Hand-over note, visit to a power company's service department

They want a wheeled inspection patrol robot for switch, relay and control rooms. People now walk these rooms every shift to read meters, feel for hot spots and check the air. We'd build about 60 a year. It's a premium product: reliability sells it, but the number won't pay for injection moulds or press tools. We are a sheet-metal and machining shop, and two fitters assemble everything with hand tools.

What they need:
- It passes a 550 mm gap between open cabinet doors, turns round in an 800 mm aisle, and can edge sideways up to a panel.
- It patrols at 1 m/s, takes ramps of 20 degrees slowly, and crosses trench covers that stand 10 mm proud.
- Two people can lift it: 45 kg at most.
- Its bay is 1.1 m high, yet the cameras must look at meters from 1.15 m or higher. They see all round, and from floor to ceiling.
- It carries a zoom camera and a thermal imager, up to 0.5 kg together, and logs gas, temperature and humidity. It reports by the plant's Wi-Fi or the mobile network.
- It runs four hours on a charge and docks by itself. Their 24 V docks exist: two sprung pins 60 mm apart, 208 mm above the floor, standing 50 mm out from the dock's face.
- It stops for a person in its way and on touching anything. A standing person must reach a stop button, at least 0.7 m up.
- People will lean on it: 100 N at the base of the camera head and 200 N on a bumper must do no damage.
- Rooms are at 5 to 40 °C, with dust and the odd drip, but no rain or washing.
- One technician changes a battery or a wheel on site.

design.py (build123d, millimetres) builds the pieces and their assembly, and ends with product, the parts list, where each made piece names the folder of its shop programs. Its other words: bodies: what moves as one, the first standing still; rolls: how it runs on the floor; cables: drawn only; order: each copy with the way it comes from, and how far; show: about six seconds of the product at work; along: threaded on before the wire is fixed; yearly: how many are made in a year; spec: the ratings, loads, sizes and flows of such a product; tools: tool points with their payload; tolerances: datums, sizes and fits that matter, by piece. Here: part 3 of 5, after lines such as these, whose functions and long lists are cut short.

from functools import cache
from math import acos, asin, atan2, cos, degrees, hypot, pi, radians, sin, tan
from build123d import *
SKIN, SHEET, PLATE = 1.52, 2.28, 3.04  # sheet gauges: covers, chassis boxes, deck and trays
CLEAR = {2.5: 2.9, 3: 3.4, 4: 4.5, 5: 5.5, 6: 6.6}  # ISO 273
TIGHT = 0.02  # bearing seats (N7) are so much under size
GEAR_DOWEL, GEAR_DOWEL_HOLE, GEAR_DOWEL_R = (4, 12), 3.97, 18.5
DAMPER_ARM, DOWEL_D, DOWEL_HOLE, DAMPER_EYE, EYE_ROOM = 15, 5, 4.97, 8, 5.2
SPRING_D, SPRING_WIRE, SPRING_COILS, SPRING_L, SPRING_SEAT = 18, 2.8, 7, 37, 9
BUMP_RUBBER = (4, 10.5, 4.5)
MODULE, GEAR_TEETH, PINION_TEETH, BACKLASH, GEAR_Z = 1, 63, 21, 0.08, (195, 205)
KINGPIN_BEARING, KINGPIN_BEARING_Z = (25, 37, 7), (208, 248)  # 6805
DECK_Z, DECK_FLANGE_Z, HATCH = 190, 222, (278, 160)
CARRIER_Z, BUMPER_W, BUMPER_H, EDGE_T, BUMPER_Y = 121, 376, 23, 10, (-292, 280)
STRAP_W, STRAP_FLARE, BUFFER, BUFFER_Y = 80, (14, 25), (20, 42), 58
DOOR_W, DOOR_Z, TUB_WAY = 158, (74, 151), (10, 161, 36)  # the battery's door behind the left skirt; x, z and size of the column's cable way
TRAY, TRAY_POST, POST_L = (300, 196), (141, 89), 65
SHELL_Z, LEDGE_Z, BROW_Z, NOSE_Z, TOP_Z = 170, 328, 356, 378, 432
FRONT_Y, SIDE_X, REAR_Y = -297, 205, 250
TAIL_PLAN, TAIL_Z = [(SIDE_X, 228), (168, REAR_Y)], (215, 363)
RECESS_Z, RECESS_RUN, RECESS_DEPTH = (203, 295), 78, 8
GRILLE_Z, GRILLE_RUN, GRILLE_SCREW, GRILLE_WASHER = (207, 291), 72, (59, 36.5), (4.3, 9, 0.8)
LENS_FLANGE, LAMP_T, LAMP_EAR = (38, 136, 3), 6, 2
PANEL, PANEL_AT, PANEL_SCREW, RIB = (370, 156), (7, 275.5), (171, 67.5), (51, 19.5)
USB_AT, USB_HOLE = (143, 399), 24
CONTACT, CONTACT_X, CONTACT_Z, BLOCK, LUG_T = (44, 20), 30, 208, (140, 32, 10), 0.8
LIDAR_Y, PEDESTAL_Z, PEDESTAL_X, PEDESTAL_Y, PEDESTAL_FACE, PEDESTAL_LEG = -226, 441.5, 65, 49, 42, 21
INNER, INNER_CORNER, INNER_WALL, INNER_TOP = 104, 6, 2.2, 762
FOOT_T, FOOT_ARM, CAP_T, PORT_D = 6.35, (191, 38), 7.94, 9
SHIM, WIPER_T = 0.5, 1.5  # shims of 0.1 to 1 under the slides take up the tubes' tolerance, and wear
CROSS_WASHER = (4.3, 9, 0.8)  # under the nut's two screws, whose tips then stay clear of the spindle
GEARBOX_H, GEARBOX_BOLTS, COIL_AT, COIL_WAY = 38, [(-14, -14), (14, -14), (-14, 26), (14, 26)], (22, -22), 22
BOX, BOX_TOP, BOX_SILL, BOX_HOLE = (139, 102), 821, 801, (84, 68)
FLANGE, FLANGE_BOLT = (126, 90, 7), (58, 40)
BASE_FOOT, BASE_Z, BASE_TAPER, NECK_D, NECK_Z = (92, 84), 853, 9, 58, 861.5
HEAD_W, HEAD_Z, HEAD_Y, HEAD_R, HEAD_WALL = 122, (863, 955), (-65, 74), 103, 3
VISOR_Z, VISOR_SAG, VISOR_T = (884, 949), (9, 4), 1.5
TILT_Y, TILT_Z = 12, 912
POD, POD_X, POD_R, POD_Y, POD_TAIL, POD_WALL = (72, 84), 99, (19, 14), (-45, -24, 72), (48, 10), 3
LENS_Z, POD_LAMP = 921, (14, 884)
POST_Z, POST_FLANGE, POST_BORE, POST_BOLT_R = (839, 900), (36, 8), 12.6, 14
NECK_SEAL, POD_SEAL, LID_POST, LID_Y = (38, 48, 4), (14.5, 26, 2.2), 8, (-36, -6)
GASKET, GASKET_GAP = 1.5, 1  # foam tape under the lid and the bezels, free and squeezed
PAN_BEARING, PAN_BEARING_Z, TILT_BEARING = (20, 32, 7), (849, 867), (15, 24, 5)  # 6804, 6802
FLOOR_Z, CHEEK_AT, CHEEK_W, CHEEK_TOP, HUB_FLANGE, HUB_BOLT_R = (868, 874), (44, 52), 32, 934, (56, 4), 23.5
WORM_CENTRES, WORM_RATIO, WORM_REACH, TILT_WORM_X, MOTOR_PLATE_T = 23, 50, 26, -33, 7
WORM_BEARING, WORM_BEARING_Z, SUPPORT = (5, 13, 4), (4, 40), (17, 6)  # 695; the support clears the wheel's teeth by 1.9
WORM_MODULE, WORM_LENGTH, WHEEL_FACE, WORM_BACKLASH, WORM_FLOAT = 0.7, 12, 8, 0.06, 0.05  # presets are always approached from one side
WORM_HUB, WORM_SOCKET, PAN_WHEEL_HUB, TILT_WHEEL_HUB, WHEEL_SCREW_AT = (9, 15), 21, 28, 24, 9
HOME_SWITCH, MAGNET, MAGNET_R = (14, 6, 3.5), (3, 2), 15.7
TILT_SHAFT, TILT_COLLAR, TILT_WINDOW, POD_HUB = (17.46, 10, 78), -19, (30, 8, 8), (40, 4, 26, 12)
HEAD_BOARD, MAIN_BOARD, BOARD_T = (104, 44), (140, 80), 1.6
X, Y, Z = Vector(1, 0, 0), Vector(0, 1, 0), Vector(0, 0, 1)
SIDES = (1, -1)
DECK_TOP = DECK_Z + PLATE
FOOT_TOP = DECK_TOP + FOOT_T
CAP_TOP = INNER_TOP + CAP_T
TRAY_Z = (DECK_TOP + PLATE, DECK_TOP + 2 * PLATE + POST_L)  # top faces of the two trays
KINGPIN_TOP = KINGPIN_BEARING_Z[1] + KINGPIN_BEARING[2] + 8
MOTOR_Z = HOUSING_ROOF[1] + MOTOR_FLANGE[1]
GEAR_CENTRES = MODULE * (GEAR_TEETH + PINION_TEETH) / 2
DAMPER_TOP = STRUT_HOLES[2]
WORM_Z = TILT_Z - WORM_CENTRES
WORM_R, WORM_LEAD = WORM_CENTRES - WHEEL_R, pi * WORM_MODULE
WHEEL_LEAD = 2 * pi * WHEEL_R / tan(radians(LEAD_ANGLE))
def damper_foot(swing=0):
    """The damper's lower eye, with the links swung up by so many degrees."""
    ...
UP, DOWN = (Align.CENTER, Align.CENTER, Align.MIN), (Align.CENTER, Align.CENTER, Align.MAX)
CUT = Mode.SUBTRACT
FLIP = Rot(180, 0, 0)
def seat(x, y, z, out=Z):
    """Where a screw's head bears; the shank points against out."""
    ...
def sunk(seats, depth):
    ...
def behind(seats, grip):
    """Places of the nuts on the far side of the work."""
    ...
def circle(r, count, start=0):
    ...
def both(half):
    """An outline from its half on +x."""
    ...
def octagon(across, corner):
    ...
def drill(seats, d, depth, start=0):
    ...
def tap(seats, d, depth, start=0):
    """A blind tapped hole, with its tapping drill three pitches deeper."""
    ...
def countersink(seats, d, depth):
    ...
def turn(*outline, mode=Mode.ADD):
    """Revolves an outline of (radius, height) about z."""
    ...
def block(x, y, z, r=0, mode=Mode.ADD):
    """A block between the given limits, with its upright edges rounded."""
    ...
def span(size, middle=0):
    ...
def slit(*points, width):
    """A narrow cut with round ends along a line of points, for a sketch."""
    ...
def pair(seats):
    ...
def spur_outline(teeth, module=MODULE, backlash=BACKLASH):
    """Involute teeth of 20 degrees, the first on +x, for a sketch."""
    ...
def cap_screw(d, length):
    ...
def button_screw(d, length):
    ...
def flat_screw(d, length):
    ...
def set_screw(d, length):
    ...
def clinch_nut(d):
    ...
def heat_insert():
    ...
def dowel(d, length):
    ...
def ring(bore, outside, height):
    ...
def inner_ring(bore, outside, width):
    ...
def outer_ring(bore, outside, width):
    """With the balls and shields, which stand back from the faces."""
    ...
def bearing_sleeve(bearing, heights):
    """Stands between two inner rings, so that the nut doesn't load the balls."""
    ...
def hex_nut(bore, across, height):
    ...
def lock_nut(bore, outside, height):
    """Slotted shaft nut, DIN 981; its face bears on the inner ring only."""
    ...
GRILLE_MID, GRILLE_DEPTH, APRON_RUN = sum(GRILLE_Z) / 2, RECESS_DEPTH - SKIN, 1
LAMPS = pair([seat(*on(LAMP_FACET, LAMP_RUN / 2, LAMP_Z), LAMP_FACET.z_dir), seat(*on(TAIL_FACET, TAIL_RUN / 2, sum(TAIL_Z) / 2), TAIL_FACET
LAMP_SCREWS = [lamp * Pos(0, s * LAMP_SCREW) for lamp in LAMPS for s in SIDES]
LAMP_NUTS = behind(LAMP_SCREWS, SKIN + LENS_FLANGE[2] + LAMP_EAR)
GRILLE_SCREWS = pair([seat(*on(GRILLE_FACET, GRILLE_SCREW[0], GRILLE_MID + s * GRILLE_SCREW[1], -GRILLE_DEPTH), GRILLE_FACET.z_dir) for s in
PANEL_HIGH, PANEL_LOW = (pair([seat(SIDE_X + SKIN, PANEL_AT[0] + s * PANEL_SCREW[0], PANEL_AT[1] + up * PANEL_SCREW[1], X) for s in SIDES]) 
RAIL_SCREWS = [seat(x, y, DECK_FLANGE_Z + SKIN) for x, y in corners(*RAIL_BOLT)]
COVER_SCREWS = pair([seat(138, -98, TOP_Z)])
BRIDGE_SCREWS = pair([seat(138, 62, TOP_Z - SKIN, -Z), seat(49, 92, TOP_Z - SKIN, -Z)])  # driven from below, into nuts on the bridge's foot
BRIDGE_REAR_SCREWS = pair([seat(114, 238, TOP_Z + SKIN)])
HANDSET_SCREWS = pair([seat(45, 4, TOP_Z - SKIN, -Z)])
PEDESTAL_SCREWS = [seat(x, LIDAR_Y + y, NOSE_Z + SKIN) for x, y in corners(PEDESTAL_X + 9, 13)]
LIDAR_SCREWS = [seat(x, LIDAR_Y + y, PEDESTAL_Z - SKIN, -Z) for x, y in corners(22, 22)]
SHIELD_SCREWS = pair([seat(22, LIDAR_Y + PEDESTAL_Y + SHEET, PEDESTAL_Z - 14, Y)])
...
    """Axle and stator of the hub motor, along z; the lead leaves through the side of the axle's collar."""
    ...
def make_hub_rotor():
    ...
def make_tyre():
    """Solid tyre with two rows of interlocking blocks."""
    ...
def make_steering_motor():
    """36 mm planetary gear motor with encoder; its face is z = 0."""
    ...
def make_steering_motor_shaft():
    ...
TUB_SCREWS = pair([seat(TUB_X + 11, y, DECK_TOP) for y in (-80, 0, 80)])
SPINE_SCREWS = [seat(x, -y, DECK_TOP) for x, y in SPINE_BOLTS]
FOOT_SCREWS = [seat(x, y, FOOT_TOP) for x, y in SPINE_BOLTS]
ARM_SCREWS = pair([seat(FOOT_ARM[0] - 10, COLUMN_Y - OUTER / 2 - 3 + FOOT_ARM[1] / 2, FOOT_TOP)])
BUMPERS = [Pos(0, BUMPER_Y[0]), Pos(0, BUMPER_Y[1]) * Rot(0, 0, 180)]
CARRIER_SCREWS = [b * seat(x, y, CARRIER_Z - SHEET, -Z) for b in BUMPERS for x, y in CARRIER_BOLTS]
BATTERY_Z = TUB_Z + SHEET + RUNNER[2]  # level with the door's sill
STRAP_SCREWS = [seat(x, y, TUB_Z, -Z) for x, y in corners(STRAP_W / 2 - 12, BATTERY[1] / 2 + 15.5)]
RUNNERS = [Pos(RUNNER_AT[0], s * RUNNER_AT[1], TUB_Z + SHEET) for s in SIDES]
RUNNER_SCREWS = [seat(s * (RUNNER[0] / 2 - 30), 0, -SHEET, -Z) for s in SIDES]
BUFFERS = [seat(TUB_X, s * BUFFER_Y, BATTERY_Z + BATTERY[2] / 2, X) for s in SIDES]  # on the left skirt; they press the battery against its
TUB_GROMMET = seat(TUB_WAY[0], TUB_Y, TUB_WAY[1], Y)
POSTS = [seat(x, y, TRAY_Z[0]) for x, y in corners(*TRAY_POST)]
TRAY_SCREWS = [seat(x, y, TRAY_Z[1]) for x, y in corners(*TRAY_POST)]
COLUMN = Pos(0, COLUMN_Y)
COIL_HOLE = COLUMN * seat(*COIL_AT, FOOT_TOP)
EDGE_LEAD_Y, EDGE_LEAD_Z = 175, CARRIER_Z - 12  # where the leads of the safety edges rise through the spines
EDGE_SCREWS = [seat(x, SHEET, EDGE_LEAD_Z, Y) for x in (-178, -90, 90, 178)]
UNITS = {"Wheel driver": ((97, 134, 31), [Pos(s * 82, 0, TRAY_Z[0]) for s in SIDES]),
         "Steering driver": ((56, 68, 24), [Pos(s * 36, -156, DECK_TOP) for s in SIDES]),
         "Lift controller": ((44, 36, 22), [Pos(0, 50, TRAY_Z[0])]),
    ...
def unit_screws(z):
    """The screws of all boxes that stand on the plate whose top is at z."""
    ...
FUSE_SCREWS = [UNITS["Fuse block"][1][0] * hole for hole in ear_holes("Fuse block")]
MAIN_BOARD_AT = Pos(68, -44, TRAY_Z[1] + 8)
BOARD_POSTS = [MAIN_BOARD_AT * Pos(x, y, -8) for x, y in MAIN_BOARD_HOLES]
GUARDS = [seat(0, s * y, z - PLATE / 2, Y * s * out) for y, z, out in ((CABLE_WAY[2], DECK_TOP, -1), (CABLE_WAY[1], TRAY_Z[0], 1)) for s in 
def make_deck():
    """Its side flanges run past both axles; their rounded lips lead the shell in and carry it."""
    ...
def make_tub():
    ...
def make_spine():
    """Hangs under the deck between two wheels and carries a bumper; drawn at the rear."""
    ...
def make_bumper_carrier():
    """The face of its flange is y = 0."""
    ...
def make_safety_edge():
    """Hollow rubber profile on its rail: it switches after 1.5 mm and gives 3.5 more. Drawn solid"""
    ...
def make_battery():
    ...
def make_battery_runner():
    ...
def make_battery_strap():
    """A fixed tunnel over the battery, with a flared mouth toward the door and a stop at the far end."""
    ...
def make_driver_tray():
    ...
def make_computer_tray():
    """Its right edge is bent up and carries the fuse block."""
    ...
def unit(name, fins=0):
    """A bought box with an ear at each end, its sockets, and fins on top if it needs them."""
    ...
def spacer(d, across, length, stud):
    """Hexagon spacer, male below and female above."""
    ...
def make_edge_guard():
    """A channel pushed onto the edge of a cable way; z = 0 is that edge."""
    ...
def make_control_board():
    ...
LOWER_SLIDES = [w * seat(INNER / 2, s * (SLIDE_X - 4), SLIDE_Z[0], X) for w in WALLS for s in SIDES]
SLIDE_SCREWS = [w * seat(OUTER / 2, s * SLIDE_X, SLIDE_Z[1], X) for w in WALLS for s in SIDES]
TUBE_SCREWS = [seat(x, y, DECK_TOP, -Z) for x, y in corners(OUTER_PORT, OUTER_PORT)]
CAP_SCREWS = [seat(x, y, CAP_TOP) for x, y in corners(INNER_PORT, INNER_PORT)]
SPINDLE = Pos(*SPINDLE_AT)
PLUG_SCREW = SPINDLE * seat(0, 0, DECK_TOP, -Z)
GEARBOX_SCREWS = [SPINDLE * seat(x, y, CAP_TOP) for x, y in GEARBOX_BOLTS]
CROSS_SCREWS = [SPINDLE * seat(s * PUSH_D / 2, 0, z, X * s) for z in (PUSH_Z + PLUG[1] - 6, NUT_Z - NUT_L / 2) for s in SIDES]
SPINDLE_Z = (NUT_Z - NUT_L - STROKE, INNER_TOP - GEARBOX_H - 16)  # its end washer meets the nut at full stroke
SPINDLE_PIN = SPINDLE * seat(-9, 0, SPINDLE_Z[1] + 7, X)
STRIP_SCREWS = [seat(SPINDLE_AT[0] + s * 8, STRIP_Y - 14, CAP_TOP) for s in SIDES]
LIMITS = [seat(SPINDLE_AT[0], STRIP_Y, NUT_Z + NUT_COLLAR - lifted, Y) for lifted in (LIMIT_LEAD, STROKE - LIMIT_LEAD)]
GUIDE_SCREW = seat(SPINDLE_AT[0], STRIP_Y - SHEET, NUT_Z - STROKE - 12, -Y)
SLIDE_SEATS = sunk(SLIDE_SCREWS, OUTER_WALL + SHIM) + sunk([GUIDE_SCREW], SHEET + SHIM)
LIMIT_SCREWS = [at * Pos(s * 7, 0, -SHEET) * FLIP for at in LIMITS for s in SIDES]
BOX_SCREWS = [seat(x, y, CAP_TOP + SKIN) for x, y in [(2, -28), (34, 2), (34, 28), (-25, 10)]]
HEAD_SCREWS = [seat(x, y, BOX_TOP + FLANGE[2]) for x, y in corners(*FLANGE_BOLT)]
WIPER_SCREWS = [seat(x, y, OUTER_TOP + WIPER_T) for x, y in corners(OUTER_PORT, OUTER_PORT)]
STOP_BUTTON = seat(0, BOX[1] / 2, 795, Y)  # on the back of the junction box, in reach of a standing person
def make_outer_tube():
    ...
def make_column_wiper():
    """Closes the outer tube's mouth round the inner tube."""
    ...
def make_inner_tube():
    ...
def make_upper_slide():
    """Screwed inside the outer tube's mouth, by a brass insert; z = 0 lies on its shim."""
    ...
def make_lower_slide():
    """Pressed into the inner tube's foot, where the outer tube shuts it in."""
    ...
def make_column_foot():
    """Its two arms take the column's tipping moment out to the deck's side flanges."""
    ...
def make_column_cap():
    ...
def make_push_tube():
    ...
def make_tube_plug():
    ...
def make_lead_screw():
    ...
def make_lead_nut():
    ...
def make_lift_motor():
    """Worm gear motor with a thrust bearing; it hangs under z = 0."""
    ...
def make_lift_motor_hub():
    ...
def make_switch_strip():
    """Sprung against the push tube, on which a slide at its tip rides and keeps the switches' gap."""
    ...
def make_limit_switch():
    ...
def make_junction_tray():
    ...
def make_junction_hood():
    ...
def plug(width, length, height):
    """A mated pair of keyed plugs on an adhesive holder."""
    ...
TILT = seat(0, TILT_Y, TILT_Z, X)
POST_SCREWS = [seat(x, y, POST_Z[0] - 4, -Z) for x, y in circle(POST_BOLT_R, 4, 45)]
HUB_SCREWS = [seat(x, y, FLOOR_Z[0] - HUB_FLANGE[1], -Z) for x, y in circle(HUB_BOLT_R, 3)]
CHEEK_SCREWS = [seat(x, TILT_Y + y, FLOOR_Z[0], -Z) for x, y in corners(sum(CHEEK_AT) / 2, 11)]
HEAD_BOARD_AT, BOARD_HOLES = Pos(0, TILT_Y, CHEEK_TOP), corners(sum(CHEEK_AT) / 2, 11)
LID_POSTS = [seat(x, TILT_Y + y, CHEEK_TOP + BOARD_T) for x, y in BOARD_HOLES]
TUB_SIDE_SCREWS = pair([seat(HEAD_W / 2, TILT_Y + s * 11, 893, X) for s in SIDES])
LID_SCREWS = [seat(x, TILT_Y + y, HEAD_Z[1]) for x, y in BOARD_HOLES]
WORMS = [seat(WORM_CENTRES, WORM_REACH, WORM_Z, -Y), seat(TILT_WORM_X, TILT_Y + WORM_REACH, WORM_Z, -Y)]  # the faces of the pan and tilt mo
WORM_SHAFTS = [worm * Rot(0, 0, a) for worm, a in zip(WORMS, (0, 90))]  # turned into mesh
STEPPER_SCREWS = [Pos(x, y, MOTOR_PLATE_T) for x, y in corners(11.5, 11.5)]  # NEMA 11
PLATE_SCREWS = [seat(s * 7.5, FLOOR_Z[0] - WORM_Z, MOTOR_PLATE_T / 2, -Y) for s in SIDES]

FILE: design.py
SUPPORT_SCREWS = [seat(s * 5, FLOOR_Z[0] - WORM_Z, WORM_BEARING_Z[1] + SUPPORT[1] / 2, -Y) for s in SIDES]
WORM_SCREW = seat(2 + 3, 0, 12, X)

# A magnet on each worm wheel meets its home switch: pan straight ahead, tilt near the end of looking up.
MAGNETS = [seat(0, -MAGNET_R, WORM_Z - 4, -Z), seat(TILT_WORM_X - 4, TILT_Y - MAGNET_R, TILT_Z, -X)]
HOME_SWITCHES = [Pos(0, 1.2 - MAGNET_R - HOME_SWITCH[0] / 2, FLOOR_Z[1]) * Rot(0, 0, 90), seat(-CHEEK_AT[0], TILT_Y, TILT_Z + MAGNET_R, X)]
PAN_WHEEL, TILT_WHEEL = Pos(0, 0, WORM_Z) * Rot(0, 0, 180), TILT * Pos(0, 0, TILT_WORM_X) * Rot(0, 180, 0)
PAN_WHEEL_SCREW = seat(0, -PAN_BEARING[0] / 2 + 0.5 - 4, WORM_Z - WHEEL_SCREW_AT, -Y)
TILT_WHEEL_SCREW = seat(TILT_WORM_X + WHEEL_SCREW_AT, TILT_Y, TILT_Z + TILT_BEARING[0] / 2 - 0.5 + 4)
POD_INSIDE = POD_X - POD[0] / 2 + POD_WALL
POD_HUBS = [seat(s * POD_INSIDE, TILT_Y, TILT_Z, X * s) for s in SIDES]
HUB_BOLTS = circle(POD_HUB[0] / 2 - 4, 3, 90)
POD_SCREWS = [hub * Pos(x, y, -POD_WALL) * FLIP for hub in POD_HUBS for x, y in HUB_BOLTS]
POD_SET_SCREWS = [seat(s * (POD_INSIDE + 8), TILT_Y - TILT_BEARING[0] / 2 + 0.5 - 6, TILT_Z, -Y) for s in SIDES]
BEZEL_SCREWS = pair([seat(POD_X + s * 11, POD_Y[1] + 6, TILT_Z - POD[1] / 2, -Z) for s in SIDES])
CAMERA_Y = POD_Y[0] + 14
CAMERA_SCREWS = pair([seat(POD_X + s * 26, CAMERA_Y + 2, LENS_Z + s * 14, Y) for s in SIDES])
POD_LAMPS = [seat(POD_X + s * POD_LAMP[0], POD_Y[0], POD_LAMP[1], -Y) for s in SIDES]
ZOOM_WINDOW, THERMAL_WINDOW = (48, 2), (14, 1.5)


@cache
def make_head_base():
    top = BOX_TOP + FLANGE[2]
    with BuildPart() as part:
        block(span(FLANGE[0]), span(FLANGE[1]), (BOX_TOP, top), 3)
        with BuildSketch(Plane.XY.offset(top)):
            RectangleRounded(*BASE_FOOT, 7)
        extrude(amount=BASE_Z - top, taper=BASE_TAPER)
        with Locations((0, 0, BASE_Z)):
            Cylinder(NECK_D / 2, NECK_Z - BASE_Z, align=UP)
        block(span(BASE_FOOT[0] - 14), span(BASE_FOOT[1] - 14), (BOX_TOP, POST_Z[0] - 4), 8, CUT)
        drill([Pos(0, 0, NECK_Z)], POST_FLANGE[0] + 0.05, NECK_Z - POST_Z[0])
        drill([Pos(0, 0, NECK_Z)], NECK_SEAL[0] + 2, NECK_Z - POST_Z[0] - POST_FLANGE[1])
        drill([Pos(0, 0, NECK_Z)], *NECK_SEAL[1:])
        drill([Pos(0, 0, POST_Z[0])], 14, 4)
        drill(POST_SCREWS, CLEAR[4], 4)
        drill(HEAD_SCREWS, CLEAR[4], FLANGE[2])
    return part.part


@cache
def make_pan_post():
    (low, top), r, flange, bore = POST_Z, PAN_BEARING[0] / 2, POST_FLANGE[0] / 2, POST_BORE / 2
    with BuildPart() as part:  # M20x1 at the top
        turn((10.1, low), (flange - 0.5, low), (flange, low + 0.5), (flange, low + POST_FLANGE[1]), (r + 1.75, low + POST_FLANGE[1]), (r + 1.75, PAN_BEARING_Z[0]), (r, PAN_BEARING_Z[0]),
             (r, top - 10), (r - 0.8, top - 10), (r - 0.8, top - 8), (r, top - 8), (r, top - 0.8), (r - 0.8, top), (bore + 0.5, top), (bore, top - 0.5), (bore, low + 2), (10.1, low + 2))
        drill(POST_SCREWS, 4, POST_FLANGE[1], 4)
        block(span(20), (-r - 1, 0.5 - r), span(7, PAN_WHEEL_SCREW.position.Z), mode=CUT)
    return part.part


@cache
def make_pan_sleeve():
    return bearing_sleeve(PAN_BEARING, PAN_BEARING_Z)


@cache
def make_pan_hub():
    (low, high), (_, outside, width), (flange, t) = PAN_BEARING_Z, PAN_BEARING, HUB_FLANGE
    r, spigot, (under, top) = (outside - TIGHT) / 2, outside / 2 + 2.98, FLOOR_Z
    with BuildPart() as part:
        turn((r + 0.4, low), (spigot - 0.8, low), (spigot, low + 2), (spigot, under - t), (flange / 2, under - t), (flange / 2, under), (spigot, under), (spigot, top - 0.4), (spigot - 0.4, top), (r + 0.4, top), (r, top - 0.4),
             (r, high), (r - 1.5, high), (r - 1.5, low + width), (r, low + width), (r, low + 0.4))
        countersink(HUB_SCREWS, 3, t)
    return part.part


@cache
def make_yoke_floor():
    t = FLOOR_Z[1] - FLOOR_Z[0]
    with BuildPart() as part:
        with BuildSketch(Plane.XY.offset(FLOOR_Z[0])) as plan:
            Polygon(*both([(22, -30), (CHEEK_AT[1], TILT_Y - CHEEK_W / 2 - 2), (CHEEK_AT[1], TILT_Y + WORM_REACH + 4)]), align=None)
            fillet(plan.vertices(), 3)
        extrude(amount=t)
        drill([Pos(0, 0, FLOOR_Z[1])], PAN_BEARING[1] + 6, t)
        drill(HUB_SCREWS, 3, t, HUB_FLANGE[1])
        countersink(CHEEK_SCREWS + [w * s for w in WORMS for s in PLATE_SCREWS + SUPPORT_SCREWS], 3, t)
    return part.part


@cache
def make_yoke_cheek():
    """Drawn on +x about the tilt axis; turned round for the other side."""
    (inner, outer), (_, outside, width), here = CHEEK_AT, TILT_BEARING, Pos(0, -TILT_Y)
    with BuildPart() as part:
        block(CHEEK_AT, span(CHEEK_W), (FLOOR_Z[1], CHEEK_TOP))
        drill([seat(inner, 0, TILT_Z, -X)], outside - TIGHT / 2, width)
        drill([seat(inner, 0, TILT_Z, -X)], outside - 3, outer - inner)
        drill([here * s for s in TUB_SIDE_SCREWS[:2]], 3, outer - inner, HEAD_W / 2 - outer)
        tap([here * s for s in CHEEK_SCREWS[:2]], 3, 8, FLOOR_Z[1] - FLOOR_Z[0])
        tap([here * s for s in LID_POSTS[:2]], 3, 8, BOARD_T)
    return part.part


@cache
def make_motor_plate():
    """About the stepper's shaft; y is up."""
    low = FLOOR_Z[1] - WORM_Z
    with BuildPart() as part:
        block(span(30), (low, 15), (0, MOTOR_PLATE_T))
        drill([Pos(0, 0, MOTOR_PLATE_T)], 22.05, 2.2, MOTOR_PLATE_T - 2.2)
        drill([Pos(0, 0, MOTOR_PLATE_T)], 10, MOTOR_PLATE_T)
        drill([Pos(0, 0, MOTOR_PLATE_T)], WORM_BEARING[1] + 0.1, MOTOR_PLATE_T - WORM_BEARING_Z[0])  # this bearing takes thrust only
        drill(STEPPER_SCREWS, CLEAR[2.5], MOTOR_PLATE_T)
        drill(PLATE_SCREWS, 3, 5, FLOOR_Z[1] - FLOOR_Z[0])
    return part.part


@cache
def make_worm_support():
    """Carries the worm's far end and its thrust that way; about the stepper's shaft, y is up."""
    (width, t), (_, outside, depth), face = SUPPORT, WORM_BEARING, Pos(0, 0, WORM_BEARING_Z[1]) * FLIP
    with BuildPart() as part:
        block(span(width), (FLOOR_Z[1] - WORM_Z, width / 2), (WORM_BEARING_Z[1], WORM_BEARING_Z[1] + t))
        drill([face], outside, depth)
        drill([face], 10, t)
        tap(SUPPORT_SCREWS, 3, 5, FLOOR_Z[1] - FLOOR_Z[0])
    return part.part


@cache
def make_tilt_shaft():
    """Along z, which lies along the robot's x; hollow, with a window for the pods' cables. That faces up, and turns no further than to the front or the rear."""
    (middle, bore, half), r = TILT_SHAFT, TILT_BEARING[0] / 2
    collar, (length, width, at) = TILT_COLLAR, TILT_WINDOW
    with BuildPart() as part:
        turn((bore / 2, -half), (r - 0.5, -half), (r, 0.5 - half), (r, collar), (middle / 2, collar), (middle / 2, CHEEK_AT[0]), (r, CHEEK_AT[0]), (r, half - 0.5), (r - 0.5, half), (bore / 2, half))
        with BuildSketch(Plane.XZ):
            with Locations((0, at)):
                SlotOverall(length, width, rotation=90)
        extrude(amount=-middle, mode=CUT)
        for s in SIDES:
            block((-r - 1, 0.5 - r), span(20), span(7, s * (POD_INSIDE + 8)), mode=CUT)
        block(span(20), (r - 0.5, r + 1), span(7, TILT_WORM_X + WHEEL_SCREW_AT), mode=CUT)
    return part.part


@cache
def make_pod_hub():
    flange, t, boss, length = POD_HUB
    r = TILT_BEARING[0] / 2 + 0.02
    with BuildPart() as part:
        turn((r + 0.4, 0), (flange / 2, 0), (flange / 2, t), (boss / 2, t), (boss / 2, length), (r, length), (r, 0.4))
        drill([Pos(x, y, t) for x, y in HUB_BOLTS], 3, t)
        drill([seat(s * boss / 2, 0, 8, X * s) for s in SIDES], 4, boss / 2)
    return part.part


@cache
def head_body(inset):
    """The centre housing's skin, so far inside: a barrel front with a swept chin and brow, on a rounded box."""
    (low, high), (front, rear), r = HEAD_Z, HEAD_Y, HEAD_R - inset
    low, high, pivot = low + inset, high - inset, Pos(0, front + HEAD_R)
    with BuildPart() as barrel:
        with BuildSketch(Plane.XZ) as side:
            Polygon((0, low - 1), (r - 24, low - 1), (r, HEAD_Z[0] + 25 + inset / 2), (r, HEAD_Z[1] - 8 - inset / 2), (r - 16, high + 1), (0, high + 1), align=None)
            fillet(side.vertices().group_by(Axis.X)[-1], 8 - inset)
        revolve(axis=Axis.Z)
    with BuildPart() as part:
        with BuildSketch(Plane.XZ.offset(inset - rear)) as section:
            with Locations((0, (low + high) / 2)):
                Rectangle(HEAD_W - 2 * inset, high - low)
            fillet(section.vertices().group_by(Axis.Y)[0], 14 - inset)
            fillet(section.vertices().group_by(Axis.Y)[-1], 10 - inset)
        extrude(amount=rear - front + 1)
        fillet(part.faces().sort_by(Axis.Y)[-1].edges(), 9 - inset)
        add(pivot * Rot(0, 0, 90) * barrel.part, mode=Mode.INTERSECT)
    return part.part


@cache
def visor_zone(shrink):
    """The visor's outline, drawn through the front: its edges arch toward each other."""
    x, (low, high), (rise, fall) = HEAD_W / 2 - 2.5 - shrink, VISOR_Z, VISOR_SAG
    with BuildPart() as part:
        with BuildSketch(Plane.XZ.offset(30)):
            with BuildLine():
                under = ThreePointArc((-x, low + shrink), (0, low + rise + shrink), (x, low + shrink))
                over = ThreePointArc((-x, high - 3 - shrink), (0, high - fall - shrink), (x, high - 3 - shrink))
                Line(under @ 0, over @ 0)
                Line(under @ 1, over @ 1)
            make_face()
        extrude(amount=50)
        add(head_body(VISOR_T), mode=CUT)
    return part.part


@cache
def head_wall():
    with BuildPart() as part:
        add(head_body(0))
        add(head_body(HEAD_WALL), mode=CUT)
        drill([TILT], TILT_BEARING[0] + 1.5, HEAD_W + 2, -HEAD_W / 2 - 1)
    return part.part


def lid_zone(lift, mode):
    """What lies over the lid's seam, raised by lift. The seam runs level with the tilt axis, then slants up behind the visor, so that the lid's screws squeeze all of it."""
    (brow, knee), top, rear = LID_Y, HEAD_Z[1] + 1, HEAD_Y[1] + 5
    with BuildSketch(Plane.YZ) as side:
        with Locations((lift / 2, lift)):
            Polygon((knee, TILT_Z), (rear, TILT_Z), (rear, top), (brow, top), align=None)
    extrude(side.sketch, HEAD_W, both=True, mode=mode)


@cache
def lid_gasket(end):
    """The tape on the tub's rim, before (0) or behind (-1) the tilt shaft; drawn as free."""
    with BuildPart() as part:
        add(head_wall())
        lid_zone(-GASKET_GAP / 2, Mode.INTERSECT)
        lid_zone(GASKET - GASKET_GAP / 2, CUT)
    return part.solids().sort_by(Axis.Y)[end]


def head_shell(lid):
    """One part of the centre housing, with pads that reach the yoke's cheeks and the posts on them."""
    with BuildPart() as part:
        add(head_wall())
        with Locations(*sunk(TUB_SIDE_SCREWS, 2)):
            Cylinder(4.5, HEAD_W / 2 - CHEEK_AT[1] - 2.1, align=DOWN)
        with Locations(*sunk(LID_SCREWS, 2)):
            Cylinder(4.5, HEAD_Z[1] - CHEEK_TOP - BOARD_T - LID_POST - 2, align=DOWN)
        add(visor_zone(0), mode=CUT)
        countersink(TUB_SIDE_SCREWS + LID_SCREWS, 3, 12)
        drill([Pos(0, 0, HEAD_Z[0] + 5)], HUB_FLANGE[0] + 1, 6)
        lid_zone(*((GASKET_GAP / 2, Mode.INTERSECT) if lid else (-GASKET_GAP / 2, CUT)))
    return part.part


@cache
def make_head_tub():
    return head_shell(lid=False)


@cache
def make_head_lid():
    return head_shell(lid=True)


@cache
def make_visor():
    with BuildPart() as part:
        add(head_body(0))
        add(visor_zone(0.3), mode=Mode.INTERSECT)
    return part.part


def pod_section(inset):
    """For a sketch on a plane across the left pod."""
    with BuildSketch(mode=Mode.PRIVATE) as section:
        with Locations((POD_X, TILT_Z)):
            Rectangle(POD[0] - 2 * inset, POD[1] - 2 * inset)
        for end, r in zip((0, -1), POD_R):
            fillet(section.vertices().group_by(Axis.Y)[end], r - inset)
    add(section.sketch)


@cache
def pod_body(inset):
    """The left pod's skin, so far inside; its tail is rounded, and swept up from below."""
    _, mouth, rear = POD_Y
    low, high = span(POD[1] - 2 * inset, TILT_Z)
    with BuildPart() as part:
        with BuildSketch(Plane.XZ.offset(-mouth)):
            pod_section(inset)
        extrude(amount=mouth - rear + inset)
        fillet(part.faces().sort_by(Axis.Y)[-1].edges(), 6 - inset)
        with BuildSketch(Plane.YZ) as side:
            Polygon((mouth, low - 1), (rear - POD_TAIL[0], low - 1), (rear + 1, low + POD_TAIL[1]), (rear + 1, high + 1), (mouth, high + 1), align=None)
        extrude(side.sketch, 2 * POD_X, both=True, mode=Mode.INTERSECT)
    return part.part


@cache
def make_left_pod():
    _, mouth, rear = POD_Y
    side = Plane.YZ.offset(POD_X + POD[0] / 2)
    with BuildPart() as part:
        add(pod_body(0))
        add(pod_body(POD_WALL), mode=CUT)
        with BuildSketch(side):  # waist recess and grip ribs
            Polygon((mouth, 904), (21, 904), (29, 920), (rear, 920), (rear, 923), (mouth, 923), align=None)
            with Locations(*[(rear / 2 + 15, z) for z in (907, 911, 915)]):
                Rectangle(rear - 30, 1.6)
        extrude(amount=-0.8, mode=CUT)
        drill([POD_HUBS[0]], TILT_BEARING[0] + 1, POD_WALL)
        countersink(POD_SCREWS[:3] + BEZEL_SCREWS[:2], 3, POD_WALL)
    return part.part


@cache
def make_right_pod():
    with BuildPart() as part:
        add(mirror(make_left_pod(), Plane.YZ, mode=Mode.PRIVATE))
    return part.part


@cache
def bezel():
    """The front of the left pod before its windows: a spigot into the pod, a lug for its screws, two posts for the camera."""
    front, mouth, _ = POD_Y
    floor = TILT_Z - POD[1] / 2 + POD_WALL + 0.2
    with BuildPart() as part:
        with BuildSketch(Plane.XZ.offset(GASKET_GAP - mouth)):
            pod_section(0)
        extrude(amount=mouth - GASKET_GAP - front)
        fillet(part.faces().sort_by(Axis.Y)[0].edges(), 7)
        with BuildSketch(Plane.XZ.offset(GASKET_GAP - mouth)):
            pod_section(POD_WALL + 0.2)
        extrude(amount=-4 - GASKET_GAP)
        with BuildSketch(Plane.XZ.offset(-front - 5)):
            pod_section(POD_WALL + 2.2)
        extrude(amount=front - mouth, mode=CUT)
        block(span(34, POD_X), (mouth - 4, mouth + 11), (floor, floor + 6), 2)
        with Locations(*sunk(CAMERA_SCREWS[:2], 2)):
            Cylinder(4.2, CAMERA_Y - front - 4, align=DOWN)
        drill(CAMERA_SCREWS[:2], 4, 7, 2)
        drill(BEZEL_SCREWS[:2], 4, 7, POD_WALL)
    return part.part


@cache
def make_bezel_gasket():
    """The tape on the left bezel's shoulder, drawn as free."""
    with BuildPart() as part:
        for inset, mode in ((0.2, Mode.ADD), (POD_WALL + 0.2, CUT)):
            with BuildSketch(Plane.XZ.offset(GASKET_GAP - POD_Y[1])):
                pod_section(inset)
            extrude(amount=-GASKET, mode=mode)
    return part.part


@cache
def make_zoom_bezel():
    (d, t), lens = ZOOM_WINDOW, [seat(POD_X, POD_Y[0], LENS_Z, -Y)]
    with BuildPart() as part:
        add(bezel())
        drill(lens, d + 0.4, t + 0.5)
        drill(lens, d - 8, 6)
        drill(POD_LAMPS, 12.2, 2)
        drill(POD_LAMPS, 9, 6)
        drill([seat(POD_X + 23, POD_Y[0], LENS_Z + 22, -Y)], 2.5, 2.5)  # blind seat of an optional light sensor
    return part.part


@cache
def make_thermal_bezel():
    (d, t), lens = THERMAL_WINDOW, seat(-POD_X, POD_Y[0], LENS_Z, -Y)
    with BuildPart() as part:
        add(mirror(bezel(), Plane.YZ, mode=Mode.PRIVATE))
        with Locations(lens):
            Cone(8, 12, 1.5, align=DOWN, mode=CUT)
        drill([lens], d + 0.4, 1.5 + t)
        drill([lens], d - 4, 6)
        drill([seat(-POD_X + 4 * a + 2 * (b % 2), POD_Y[0], POD_LAMP[1] + 3.5 * b, -Y) for a in range(-1, 3) for b in range(3)], 1.6, 2.5)  # blind port of an optional microphone
    return part.part


@cache
def disc(d, t):
    with BuildPart() as part:
        Cylinder(d / 2, t, align=DOWN)
    return part.part


@cache
def make_pod_lamp():
    with BuildPart() as part:
        turn((0, -0.6), (3, -0.8), (4.5, 0.4), (6, 0.4), (6, -2), (4.4, -2), (4.4, -10), (0, -10))
    return part.part


@cache
def camera(width, height, length, lens, hand):
    """A block camera; z = 0 is the face of its mounting ears and the lens looks along z."""
    with BuildPart() as part:
        block(span(width), span(height), (-length, 0), 3)
        with BuildSketch():
            slit((-26 * hand, -14), (26 * hand, 14), width=7.6)
        extrude(amount=-2)
        turn((0, 7), (lens / 2 - 5, 6), (lens / 2 - 2, 8), (lens / 2, 8), (lens / 2, 0), (0, 0))
        drill([Pos(s * 26 * hand, s * 14) for s in SIDES], CLEAR[3], 2)
    return part.part


@cache
def make_stepper():
    with BuildPart() as part:  # NEMA 11
        with BuildSketch():
            Polygon(*octagon(28, 1.5), align=None)
        extrude(amount=-31)
        Cylinder(11, 2, align=UP)
        turn((0, 2), (2.54, 2), (2.54, -6.9), (8, -6.9), (8, -23.1), (0, -23.1), mode=CUT)
        drill(sunk(STEPPER_SCREWS, MOTOR_PLATE_T), 2.5, 4)
    return part.part


@cache
def make_stepper_rotor():
    with BuildPart() as part:
        turn((0, 20), (2.49, 20), (2.49, -7), (7.9, -7), (7.9, -23), (0, -23))
        block((2, 3), span(6), (9, 20), mode=CUT)
    return part.part


@cache
def worm_blank():
    (bore, _, width), (near, far), (start, end) = WORM_BEARING, WORM_BEARING_Z, span(WORM_LENGTH, WORM_REACH)
    tip, neck, foot = WORM_R + WORM_MODULE, WORM_R - 1, near + width + WORM_FLOAT
    with BuildPart() as part:
        turn((2.5, foot), (3.6, foot), (3.6, WORM_HUB[0]), (tip, WORM_HUB[0]), (tip, WORM_HUB[1]), (neck, WORM_HUB[1]), (neck, start), (tip, start), (tip, end - 1.7), (neck, end), (3.6, end),
             (3.6, far), (bore / 2, far), (bore / 2, far + width - 0.3), (bore / 2 - 0.3, far + width), (0, far + width), (0, WORM_SOCKET + 1.4), (2.4, WORM_SOCKET + 0.5), (2.5, WORM_SOCKET))
    return part.part


@cache
def make_worm():
    """One start, right-handed, with flanks of 20 degrees."""
    root, over = WORM_R - 1.25 * WORM_MODULE, WORM_R + 1.3 * WORM_MODULE
    half = lambda r: WORM_LEAD / 4 + (r - WORM_R) * tan(radians(20))
    with BuildPart() as groove:
        with BuildLine() as path:
            Helix(WORM_LEAD, WORM_LEAD, WORM_R)
        with BuildSketch(Plane.XZ):
            Polygon((root, -half(root)), (over, -half(over)), (over, half(over)), (root, half(root)), align=None)
        sweep(path=path.line, is_frenet=True)
    with BuildPart() as part:
        add(worm_blank())
        for k in range(-4, 4):
            add(Pos(0, 0, WORM_REACH + k * WORM_LEAD) * Rot(0, 0, 180) * groove.part, mode=CUT)
        drill([WORM_SCREW], 3, 6, -1.5)
    return part.part


def worm_wheel(bore, hub, back, front):
    """Its teeth slant by the worm's lead angle. The hub lies toward -z, and a collar toward +z."""
    r, half, twist = bore / 2, WHEEL_FACE / 2, 360 * WHEEL_FACE / WHEEL_LEAD
    with BuildSketch() as teeth:
        spur_outline(WORM_RATIO, WORM_MODULE, WORM_BACKLASH)
    with BuildPart() as part:
        add(Solid.extrude_linear_with_rotation(Pos(0, 0, -half) * Rot(0, 0, -twist / 2) * teeth.face(), (0, 0, -half), Z * WHEEL_FACE, twist))
        turn((0, -back), (r + 1.4, -back), (r + 1.4, 1 - back), (hub / 2, 1 - back), (hub / 2, 0), (r + 1.4, 0), (r + 1.4, front), (0, front))
        turn((0, -back), (r + 0.31, -back), (r + 0.01, 0.3 - back), (r + 0.01, front), (0, front), mode=CUT)
        drill([seat(0, hub / 2, -WHEEL_SCREW_AT, Y)], 4, hub / 2)
    return part.part


@cache
def make_pan_wheel():
    return worm_wheel(PAN_BEARING[0], PAN_WHEEL_HUB, WORM_Z - FLOOR_Z[1], 4.5)


@cache
def make_tilt_wheel():
    return worm_wheel(TILT_BEARING[0], TILT_WHEEL_HUB, TILT_COLLAR - TILT_WORM_X, CHEEK_AT[0] + TILT_WORM_X - 0.15)


@cache
def make_magnet():
    with BuildPart() as part:
        Cylinder(MAGNET[0] / 2, MAGNET[1], align=UP)
    return part.part


@cache
def make_home_switch():
    length, width, height = HOME_SWITCH
    with BuildPart() as part:
        block(span(length), span(width), (0, height), 1)
    return part.part


@cache
def make_neck_seal():
    """Its lip is drawn as free, inside the hub that it runs on."""
    bore, outside, height = NECK_SEAL
    with BuildPart() as part:
        turn((outside / 2 - 1.5, 0), (outside / 2, 0), (outside / 2, height), (bore / 2 + 0.5, height), (bore / 2 - 0.6, height - 1.5), (bore / 2 + 0.5, height - 2.5), (outside / 2 - 1.5, height - 1.5))
    return part.part


@cache
def make_slip_ring():
    with BuildPart() as part:
        turn((0, 0), (10, 0), (10, 2), (6.2, 2), (6.2, 26), (2.54, 26), (2.54, 20.1), (4, 20.1), (4, 3.9), (0, 3.9))
    return part.part


@cache
def make_slip_ring_rotor():
    with BuildPart() as part:
        turn((0, 4), (3.9, 4), (3.9, 20), (2.5, 20), (2.5, 31), (0, 31))
    return part.part


@cache
def make_head_board():
    with BuildPart() as part:
        block(span(HEAD_BOARD[0]), span(HEAD_BOARD[1]), (0, BOARD_T))
        drill([Pos(x, y, BOARD_T) for x, y in BOARD_HOLES], 3.2, BOARD_T)
    return part.part


# ================================================================ assembly
def at_each(frames, places):
    return [frame * place for frame in frames for place in places]


def up(z):
    return Pos(0, 0, z)


HERE = Location()
LEDGES = [up(LEDGE_Z - SKIN / 2) * Rot(0, a, 0) for a in (0, 180)]
TAIL_SHELVES = [up(z) * Rot(0, a, 0) for a in (0, 180) for z in (TAIL_Z[0] + SKIN / 2, TAIL_Z[1] - SKIN / 2)]
SIDE_PANELS = pair([seat(SIDE_X, *PANEL_AT, X)])
LIGHT_Z = SLOT_HEIGHTS[4]
TIES = pair([seat(3 * SLOT_PITCH, FRONT_Y + GRILLE_DEPTH, LIGHT_Z, -Y)])
CONTACT_LUGS = [p * Rot(0, 0, -90) for p in behind(CONTACT_STUDS, PLATE)]
PANEL_NUTS = [[MAIN_SWITCH, *behind([RELEASE_SWITCH, COLUMN * STOP_BUTTON], SKIN)], behind([CHARGE_SOCKET], SKIN), behind([USB], SKIN)]
TILT_BEARINGS = [TILT * up(z) for z in (CHEEK_AT[0], -CHEEK_AT[0] - TILT_BEARING[2])]
CAMERAS = pair([seat(POD_X, CAMERA_Y, LENS_Z, -Y)])
INSERTS = [p for k in (0, 2) for p in sunk(BEZEL_SCREWS[k:k + 2], POD_WALL + 0.2) + sunk(CAMERA_SCREWS[k:k + 2], 2)]
PLUGS = [Pos(26, -42.5, CAP_TOP + SKIN), Pos(-8, -42, CAP_TOP + SKIN)]
UNIT_SCREWS = [*[unit_screws(z) for z in (DECK_TOP, *TRAY_Z)], FUSE_SCREWS]

# Self-clinching nuts, by the sheet that they are pressed into.
NUTS = {3: {"Nose deck-1": behind(PEDESTAL_SCREWS, 2 * SKIN), "Pedestal-1": behind(SHIELD_SCREWS, SHEET + SKIN)},
        4: {"Left shell side-1": behind(PANEL_HIGH[:2] + PANEL_LOW[:2], 2 * SKIN), "Right shell side-1": behind(PANEL_HIGH[2:] + PANEL_LOW[2:], 2 * SKIN),
            "Grille pan-1": behind(GRILLE_SCREWS, 2 * SKIN), "Riser-1": behind(COVER_SCREWS, 2 * SKIN), "Bridge foot-1": behind(BRIDGE_SCREWS, 2 * SKIN),
            "Rear wall-1": behind(SERVICE_SCREWS, 2 * SKIN) + behind(BLOCK_SCREWS, BLOCK[2] + SKIN) + behind(BRIDGE_REAR_SCREWS, 3 * SKIN),
            "Deck-1": behind(POSTS, 2 * PLATE), "Tub-1": behind(SKIRT_SCREWS, SKIN + SHEET), "Battery strap-1": behind(STRAP_SCREWS, 2 * SHEET),
            "Spine-1": behind(CHIN_SCREWS, SKIN + SHEET), "Switch strip-1": at_each([COLUMN], behind(STRIP_SCREWS, CAP_T + SHEET)),
            "Junction hood-1": at_each([COLUMN], behind(HEAD_SCREWS, FLANGE[2] + SKIN))},
        5: {"Deck-1": behind(ARM_SCREWS, FOOT_T + PLATE) + behind(RAIL_SCREWS, SKIN + PLATE), "Tub-1": behind(TUB_SCREWS, PLATE + SHEET), "Spine-1": behind(SPINE_SCREWS, PLATE + SHEET), "Spine-2": behind(FOOT_SCREWS, FOOT_T + PLATE + SHEET),
            "Bumper carrier-1": behind(CARRIER_SCREWS[:4], 2 * SHEET), "Bumper carrier-2": behind(CARRIER_SCREWS[4:], 2 * SHEET)}}

if __name__ == "__main__":
    assembly = Compound(children=[
        HERE * make_deck(),  # Deck-1
        HERE * make_tub(),  # Tub-1
        *[Rot(0, 0, a) * make_spine() for a in (180, 0)],  # Spine
        *[p * make_bumper_carrier() for p in BUMPERS],  # Bumper carrier
        *[p * make_safety_edge() for p in BUMPERS],  # Safety edge
        *[p * button_screw(3, 6) for p in at_each(BUMPERS, EDGE_SCREWS)],  # Edge screw
        *[p * button_screw(5, 10) for p in TUB_SCREWS + SPINE_SCREWS],  # Deck screw
        *[p * button_screw(5, 8) for p in CARRIER_SCREWS],  # Carrier screw
        *[p * clinch_nut(3) for seats in NUTS[3].values() for p in seats],  # Clinch nut M3
        *[p * clinch_nut(4) for seats in NUTS[4].values() for p in seats],  # Clinch nut M4
        *[p * clinch_nut(5) for seats in NUTS[5].values() for p in seats],  # Clinch nut M5

        *[m * make_steering_housing() for m in MOUNTS],  # Steering housing
        *[p * button_screw(5, 12) for p in at_each(MOUNTS, HOUSING_SCREWS)],  # Housing screw
        *[m * up(z) * outer_ring(*KINGPIN_BEARING) for m in MOUNTS for z in KINGPIN_BEARING_Z],  # Kingpin outer ring
        *[f * up(z) * inner_ring(*KINGPIN_BEARING) for f in FORKS for z in KINGPIN_BEARING_Z],  # Kingpin inner ring
        *[f * make_kingpin() for f in FORKS],  # Kingpin
        *[f * up(KINGPIN_BEARING_Z[0] + KINGPIN_BEARING[2]) * make_kingpin_sleeve() for f in FORKS],  # Kingpin sleeve
        *[f * up(KINGPIN_BEARING_Z[1] + KINGPIN_BEARING[2]) * lock_nut(25, 38, 7) for f in FORKS],  # Kingpin nut
        *[f * up(GEAR_Z[0]) * make_steering_gear() for f in FORKS],  # Steering gear
        *[f * Pos(0, GEAR_DOWEL_R, GEAR_Z[0] - 7) * dowel(*GEAR_DOWEL) for f in FORKS],  # Gear dowel
        *[f * up(DECK_Z) * make_kingpin_seal() for f in FORKS],  # Kingpin seal
        *[f * up(KINGPIN_TOP) * make_kingpin_grommet() for f in FORKS],  # Kingpin grommet
        *[p * make_steering_pinion() for p in PINIONS],  # Steering pinion
        *[p * PINION_SCREW * set_screw(4, 5) for p in PINIONS],  # Pinion screw

        *[m * Pos(-GEAR_CENTRES, 0, MOTOR_Z) * make_steering_motor() for m in MOUNTS],  # Steering motor
        *[p * up(MOTOR_Z) * make_steering_motor_shaft() for p in PINIONS],  # Steering motor shaft
        *[m * make_motor_flange() for m in MOUNTS],  # Motor flange
        *[p * cap_screw(3, 10) for p in at_each(MOUNTS, MOTOR_SCREWS)],  # Motor screw
        *[p * cap_screw(5, 16) for p in at_each(MOUNTS, FLANGE_SCREWS)],  # Flange screw
        *[f * make_crown() for f in FORKS],  # Crown
        *[p * cap_screw(4, 30) for p in at_each(FORKS, CROWN_SCREWS)],  # Crown screw
        *[p * make_strut() for p in at_each(FORKS, STRUTS)],  # Strut
        *[p * make_fitted_screw() for p in at_each(FORKS, STRUT_SCREWS)],  # Strut screw
        *[f * WHEEL_PLUG_AT * make_wheel_plug() for f in FORKS],  # Wheel plug
        *[f * SPACER * make_strut_spacer() for f in FORKS],  # Strut spacer
        *[p * button_screw(5, 12) for p in at_each(FORKS, SPACER_SCREWS)],  # Spacer screw
        *[p * make_bush() for p in at_each(FORKS, BUSHES)],  # Bush
        *[p * make_link_pin() for p in at_each(FORKS, PINS)],  # Link pin
        *[p * make_link() for p in at_each(FORKS, LINKS)],  # Link
        *[p * button_screw(4, 12) for p in at_each(FORKS, PIN_SCREWS)],  # Pin screw
        *[f * make_upright() for f in FORKS],  # Upright
        *[f * AXLE_SCREW * make_axle_cap() for f in FORKS],  # Axle cap
        *[f * AXLE_SCREW * flat_screw(6, 20) for f in FORKS],  # Axle screw
        *[f * DAMPER * make_damper() for f in FORKS],  # Damper
        *[f * DAMPER * make_damper_rod() for f in FORKS],  # Damper rod
        *[f * DAMPER * up(-SPRING_SEAT - SPRING_L) * ring(*BUMP_RUBBER) for f in FORKS],  # Bump rubber
        *[f * DAMPER * up(-SPRING_SEAT - SPRING_L) * make_front_spring() for f in FORKS[:2]],  # Front spring
        *[f * DAMPER * up(-SPRING_SEAT - SPRING_L) * make_rear_spring() for f in FORKS[2:]],  # Rear spring
        *[f * DAMPER * up(-SPRING_SEAT - SPRING_L - 2) * make_spring_cup() for f in FORKS],  # Spring cup
        *[f * seat(DAMPER_TOP[0], -14, DAMPER_TOP[1], Y) * dowel(DOWEL_D, 28) for f in FORKS],  # Upper dowel
        *[f * seat(damper_foot()[0], -25, damper_foot()[1], Y) * dowel(DOWEL_D, 50) for f in FORKS],  # Lower dowel
        *[f * AXLE * make_hub_stator() for f in FORKS],  # Hub stator
        *[f * AXLE * make_hub_rotor() for f in FORKS],  # Hub rotor
        *[f * AXLE * make_tyre() for f in FORKS],  # Tyre

        *[p * make_battery_runner() for p in RUNNERS],  # Battery runner
        *[p * button_screw(4, 10) for p in at_each(RUNNERS, RUNNER_SCREWS)],  # Runner screw
        *[p * disc(*BUFFER) for p in BUFFERS],  # Battery buffer
        up(BATTERY_Z) * make_battery(),  # Battery-1
        HERE * make_battery_strap(),  # Battery strap-1
        HERE * make_driver_tray(),  # Driver tray-1
        HERE * make_computer_tray(),  # Computer tray-1
        *[p * spacer(4, 7, POST_L, 9) for p in POSTS],  # Tray post
        *[p * unit("Wheel driver", 10) for p in UNITS["Wheel driver"][1]],  # Wheel driver
        *[p * unit("Steering driver", 6) for p in UNITS["Steering driver"][1]],  # Steering driver
        UNITS["Lift controller"][1][0] * unit("Lift controller"),  # Lift controller-1
        UNITS["Contactor"][1][0] * unit("Contactor"),  # Contactor-1
        UNITS["Fuse block"][1][0] * unit("Fuse block"),  # Fuse block-1
        UNITS["Gas module"][1][0] * unit("Gas module", 4),  # Gas module-1
        UNITS["Computer"][1][0] * unit("Computer", 14),  # Computer-1
        UNITS["Router"][1][0] * unit("Router"),  # Router-1
        UNITS["Converter"][1][0] * unit("Converter", 5),  # Converter-1
        *[p * cap_screw(3, 6) for seats in UNIT_SCREWS for p in seats],  # Unit screw
        *[p * spacer(3, 5, 8, 5) for p in BOARD_POSTS],  # Board post
        MAIN_BOARD_AT * make_control_board(),  # Control board-1
        *[p * button_screw(3, 6) for p in sunk(BOARD_POSTS, -8 - BOARD_T)],  # Board screw
        *[p * button_screw(4, 12) for p in STRAP_SCREWS],  # Strap screw
        *[p * button_screw(4, 8) for p in TRAY_SCREWS],  # Tray screw

        HERE * make_shell_front(),  # Shell front-1
        HERE * make_apron(),  # Apron-1
        HERE * make_left_shell_side(),  # Left shell side-1
        HERE * make_right_shell_side(),  # Right shell side-1
        *[Rot(0, 0, a) * make_shell_rail() for a in (0, 180)],  # Shell rail
        *[p * make_ledge() for p in LEDGES],  # Ledge
        HERE * make_left_cheek(),  # Left cheek-1
        HERE * make_right_cheek(),  # Right cheek-1
        HERE * make_nose_deck(),  # Nose deck-1
        HERE * make_riser(),  # Riser-1
        HERE * make_rear_wall(),  # Rear wall-1
        *[p * make_tail_shelf() for p in TAIL_SHELVES],  # Tail shelf
        HERE * make_grille_pan(),  # Grille pan-1
        *[up(z) * make_grille_shelf() for z in (RECESS_Z[0] - SKIN, RECESS_Z[1])],  # Grille shelf
        HERE * make_grille(),  # Grille-1
        seat(0, FRONT_Y + RECESS_DEPTH, LIGHT_Z, -Y) * make_light_bar(),  # Light bar-1
        *[p * make_cable_tie() for p in TIES],  # Cable tie
        *[p * make_lamp_lens() for p in sunk(LAMPS, SKIN)],  # Lamp lens
        *[p * make_lamp_module() for p in sunk(LAMPS, SKIN + LENS_FLANGE[2])],  # Lamp module
        *[p * button_screw(3, 10) for p in LAMP_SCREWS],  # Lamp screw
        *[p * hex_nut(3, 5.5, 2.4) for p in LAMP_NUTS],  # Lamp nut
        *[p * make_side_panel() for p in SIDE_PANELS],  # Side panel
        *[p * button_screw(5, 10) for p in RAIL_SCREWS],  # Shell screw
        *[p * cap_screw(4, 6) for p in PANEL_HIGH + PANEL_LOW],  # Panel screw
        *[p * cap_screw(4, 8) for p in SKIRT_SCREWS],  # Skirt screw
        *[p * ring(*GRILLE_WASHER) for p in GRILLE_SCREWS],  # Grille washer
        *[p * up(GRILLE_WASHER[2]) * cap_screw(4, 8) for p in GRILLE_SCREWS],  # Grille screw
        *[p * cap_screw(4, 8) for p in CHIN_SCREWS],  # Chin screw
        HERE * make_left_sill(),  # Left sill-1
        HERE * make_right_sill(),  # Right sill-1
        HERE * make_chin(),  # Chin-1
        HERE * make_top_cover(),  # Top cover-1
        *[p * button_screw(4, 8) for p in COVER_SCREWS + BRIDGE_REAR_SCREWS + SERVICE_SCREWS],  # Cover screw
        *[p * button_screw(4, 6) for p in BRIDGE_SCREWS],  # Bridge screw
        HERE * make_service_panel(),  # Service panel-1
        COLUMN * STOP_BUTTON * make_stop_button(),  # Stop button-1
        RELEASE_SWITCH * make_release_switch(),  # Release switch-1
        MAIN_SWITCH * make_main_switch(),  # Main switch-1
        *[p * hex_nut(22, 26, 4) for p in PANEL_NUTS[0]],  # Switch nut
        CHARGE_SOCKET * make_charge_socket(),  # Charge socket-1
        PANEL_NUTS[1][0] * hex_nut(16, 19, 3),  # Charge socket nut-1
        USB * make_usb_socket(),  # USB socket-1
        PANEL_NUTS[2][0] * hex_nut(USB_HOLE - 0.2, 28, 5),  # USB nut-1
        CONTACT_BLOCK * make_contact_block(),  # Contact block-1
        *[p * button_screw(4, 16) for p in BLOCK_SCREWS],  # Block screw
        *[p * make_charging_contact() for p in CONTACTS],  # Charging contact
        *[p * flat_screw(3, 10) for p in CONTACT_SCREWS],  # Contact screw
        *[p * flat_screw(3, 8) for p in CONTACT_STUDS],  # Contact stud
        *[p * make_contact_lug() for p in CONTACT_LUGS],  # Contact lug
        *[p * up(LUG_T) * hex_nut(3, 5.5, 2.4) for p in CONTACT_LUGS],  # Contact nut
        LIDAR_GROMMET * grommet(16, 11, SKIN),  # Lidar grommet-1
        LEAD_GROMMET * grommet(22, 9, SKIN),  # Lead grommet-1
        *[seat(0, s * EDGE_LEAD_Y, CARRIER_Z) * grommet(10, 6, SHEET) for s in (-1, 1)],  # Spine grommet
        seat(0, -EDGE_LEAD_Y, DECK_TOP) * grommet(10, 6, PLATE),  # Deck grommet-1
        TUB_GROMMET * grommet(TUB_WAY[2], TUB_WAY[2] - 4, SHEET),  # Tub grommet-1
        *[p * make_edge_guard() for p in GUARDS],  # Edge guard
        COIL_HOLE * grommet(COIL_WAY, 19, FOOT_T),  # Foot grommet-1
        COLUMN * seat(*COIL_AT, CAP_TOP) * grommet(COIL_WAY, 19, CAP_T),  # Cap grommet-1
        Pos(0, LIDAR_Y) * make_pedestal(),  # Pedestal-1
        Pos(0, LIDAR_Y) * make_sun_shield(),  # Sun shield-1
        Pos(0, LIDAR_Y, PEDESTAL_Z) * make_lidar(),  # Lidar-1
        Pos(0, LIDAR_Y, PEDESTAL_Z + 46) * make_lidar_hood(),  # Lidar hood-1
        *[p * cap_screw(3, 6) for p in PEDESTAL_SCREWS],  # Pedestal screw
        *[p * cap_screw(3, 6) for p in LIDAR_SCREWS],  # Lidar screw
        *[p * cap_screw(3, 6) for p in HANDSET_SCREWS],  # Handset screw
        *[p * button_screw(3, 6) for p in SHIELD_SCREWS],  # Shield screw
        HERE * make_antenna_bridge(),  # Antenna bridge-1
        HERE * make_bridge_foot(),  # Bridge foot-1
        *[p * make_antenna_socket() for p in ANTENNAS],  # Antenna socket
        *[p * hex_nut(6.35, 8, 2.5) for p in ANTENNAS],  # Antenna nut
        *[p * up(4) * make_antenna() for p in ANTENNAS[:2]],  # Antenna
        ANTENNAS[2] * up(4) * make_short_antenna(),  # Short antenna-1
        up(TOP_Z) * make_handset(),  # Handset-1

        COLUMN * make_column_foot(),  # Column foot-1
        *[p * cap_screw(5, 16) for p in FOOT_SCREWS],  # Foot screw
        *[p * cap_screw(5, 12) for p in ARM_SCREWS],  # Arm screw
        COLUMN * make_outer_tube(),  # Outer tube-1
        COLUMN * make_inner_tube(),  # Inner tube-1
        *[COLUMN * p * make_upper_slide() for p in behind(SLIDE_SEATS, 0)],  # Upper slide
        *[COLUMN * p * heat_insert() for p in SLIDE_SEATS],  # Slide insert
        *[COLUMN * p * flat_screw(3, 8) for p in [*SLIDE_SCREWS, GUIDE_SCREW]],  # Slide screw
        *[COLUMN * p * ring(3.2, 12, SHIM) for p in SLIDE_SEATS],  # Upper shim
        *[COLUMN * p * up(SHIM) * make_lower_slide() for p in LOWER_SLIDES],  # Lower slide
        *[COLUMN * p * ring(8.2, 14, SHIM) for p in LOWER_SLIDES],  # Lower shim
        COLUMN * make_column_wiper(),  # Column wiper-1
        *[COLUMN * p * button_screw(5, 10) for p in WIPER_SCREWS],  # Wiper screw
        *[COLUMN * p * flat_screw(5, 16) for p in [*TUBE_SCREWS, PLUG_SCREW]],  # Tube screw
        *[COLUMN * p * flat_screw(5, 16) for p in CAP_SCREWS],  # Cap screw
        COLUMN * make_column_cap(),  # Column cap-1
        *[COLUMN * p * flat_screw(4, 16) for p in GEARBOX_SCREWS + STRIP_SCREWS],  # Gearbox screw
        COLUMN * SPINDLE * up(INNER_TOP) * make_lift_motor(),  # Lift motor-1
        COLUMN * SPINDLE * up(INNER_TOP) * make_lift_motor_hub(),  # Lift motor hub-1
        COLUMN * SPINDLE * make_lead_screw(),  # Lead screw-1
        COLUMN * SPINDLE * make_lead_nut(),  # Lead nut-1
        COLUMN * SPINDLE_PIN * dowel(3, 18),  # Spindle pin-1
        COLUMN * SPINDLE * up(SPINDLE_Z[0] - 2) * ring(5.3, 18, 2),  # Stop washer-1
        COLUMN * SPINDLE * seat(0, 0, SPINDLE_Z[0] - 2, -Z) * cap_screw(5, 12),  # Stop screw-1
        COLUMN * SPINDLE * make_push_tube(),  # Push tube-1
        COLUMN * SPINDLE * up(FOOT_TOP) * make_tube_plug(),  # Tube plug-1
        *[COLUMN * p * ring(*CROSS_WASHER) for p in CROSS_SCREWS[2:]],  # Cross washer
        *[COLUMN * p * button_screw(4, 8) for p in CROSS_SCREWS[:2] + sunk(CROSS_SCREWS[2:], -CROSS_WASHER[2])],  # Cross screw
        COLUMN * make_switch_strip(),  # Switch strip-1
        *[COLUMN * p * make_limit_switch() for p in LIMITS],  # Limit switch
        *[COLUMN * p * cap_screw(3, 6) for p in LIMIT_SCREWS],  # Limit screw
        COLUMN * make_junction_tray(),  # Junction tray-1
        COLUMN * make_junction_hood(),  # Junction hood-1
        *[COLUMN * p * button_screw(4, 8) for p in BOX_SCREWS],  # Box screw
        COLUMN * PLUGS[0] * plug(20, 12, 34),  # Lift plug-1
        COLUMN * PLUGS[1] * plug(16, 12, 38),  # Head plug-1

        COLUMN * make_head_base(),  # Head base-1
        *[COLUMN * p * cap_screw(4, 12) for p in HEAD_SCREWS],  # Base screw
        *[COLUMN * p * button_screw(4, 12) for p in POST_SCREWS],  # Post screw
        COLUMN * make_pan_post(),  # Pan post-1
        COLUMN * up(POST_Z[0]) * make_slip_ring(),  # Slip ring-1
        COLUMN * up(POST_Z[0]) * make_slip_ring_rotor(),  # Slip ring rotor-1
        COLUMN * up(NECK_Z - NECK_SEAL[2]) * make_neck_seal(),  # Neck seal-1
        *[COLUMN * up(z) * inner_ring(*PAN_BEARING) for z in PAN_BEARING_Z],  # Pan inner ring
        *[COLUMN * up(z) * outer_ring(*PAN_BEARING) for z in PAN_BEARING_Z],  # Pan outer ring
        COLUMN * up(PAN_BEARING_Z[0] + PAN_BEARING[2]) * make_pan_sleeve(),  # Pan sleeve-1
        COLUMN * make_pan_hub(),  # Pan hub-1
        COLUMN * PAN_WHEEL * make_pan_wheel(),  # Pan wheel-1
        COLUMN * up(WORM_Z + 4.5) * lock_nut(20, 32, 6),  # Pan nut-1
        *[COLUMN * p * set_screw(4, 4) for p in (PAN_WHEEL_SCREW, TILT_WHEEL_SCREW)],  # Wheel screw
        COLUMN * make_yoke_floor(),  # Yoke floor-1
        *[COLUMN * Pos(0, TILT_Y) * Rot(0, 0, a) * make_yoke_cheek() for a in (0, 180)],  # Yoke cheek
        *[COLUMN * p * flat_screw(3, 8) for p in HUB_SCREWS],  # Hub screw
        *[COLUMN * p * flat_screw(3, 10) for p in at_each(WORMS, PLATE_SCREWS + SUPPORT_SCREWS)],  # Plate screw
        *[COLUMN * p * flat_screw(3, 12) for p in CHEEK_SCREWS],  # Cheek screw
        *[COLUMN * w * make_motor_plate() for w in WORMS],  # Motor plate
        *[COLUMN * w * make_stepper() for w in WORMS],  # Stepper
        *[COLUMN * w * make_stepper_rotor() for w in WORM_SHAFTS],  # Stepper rotor
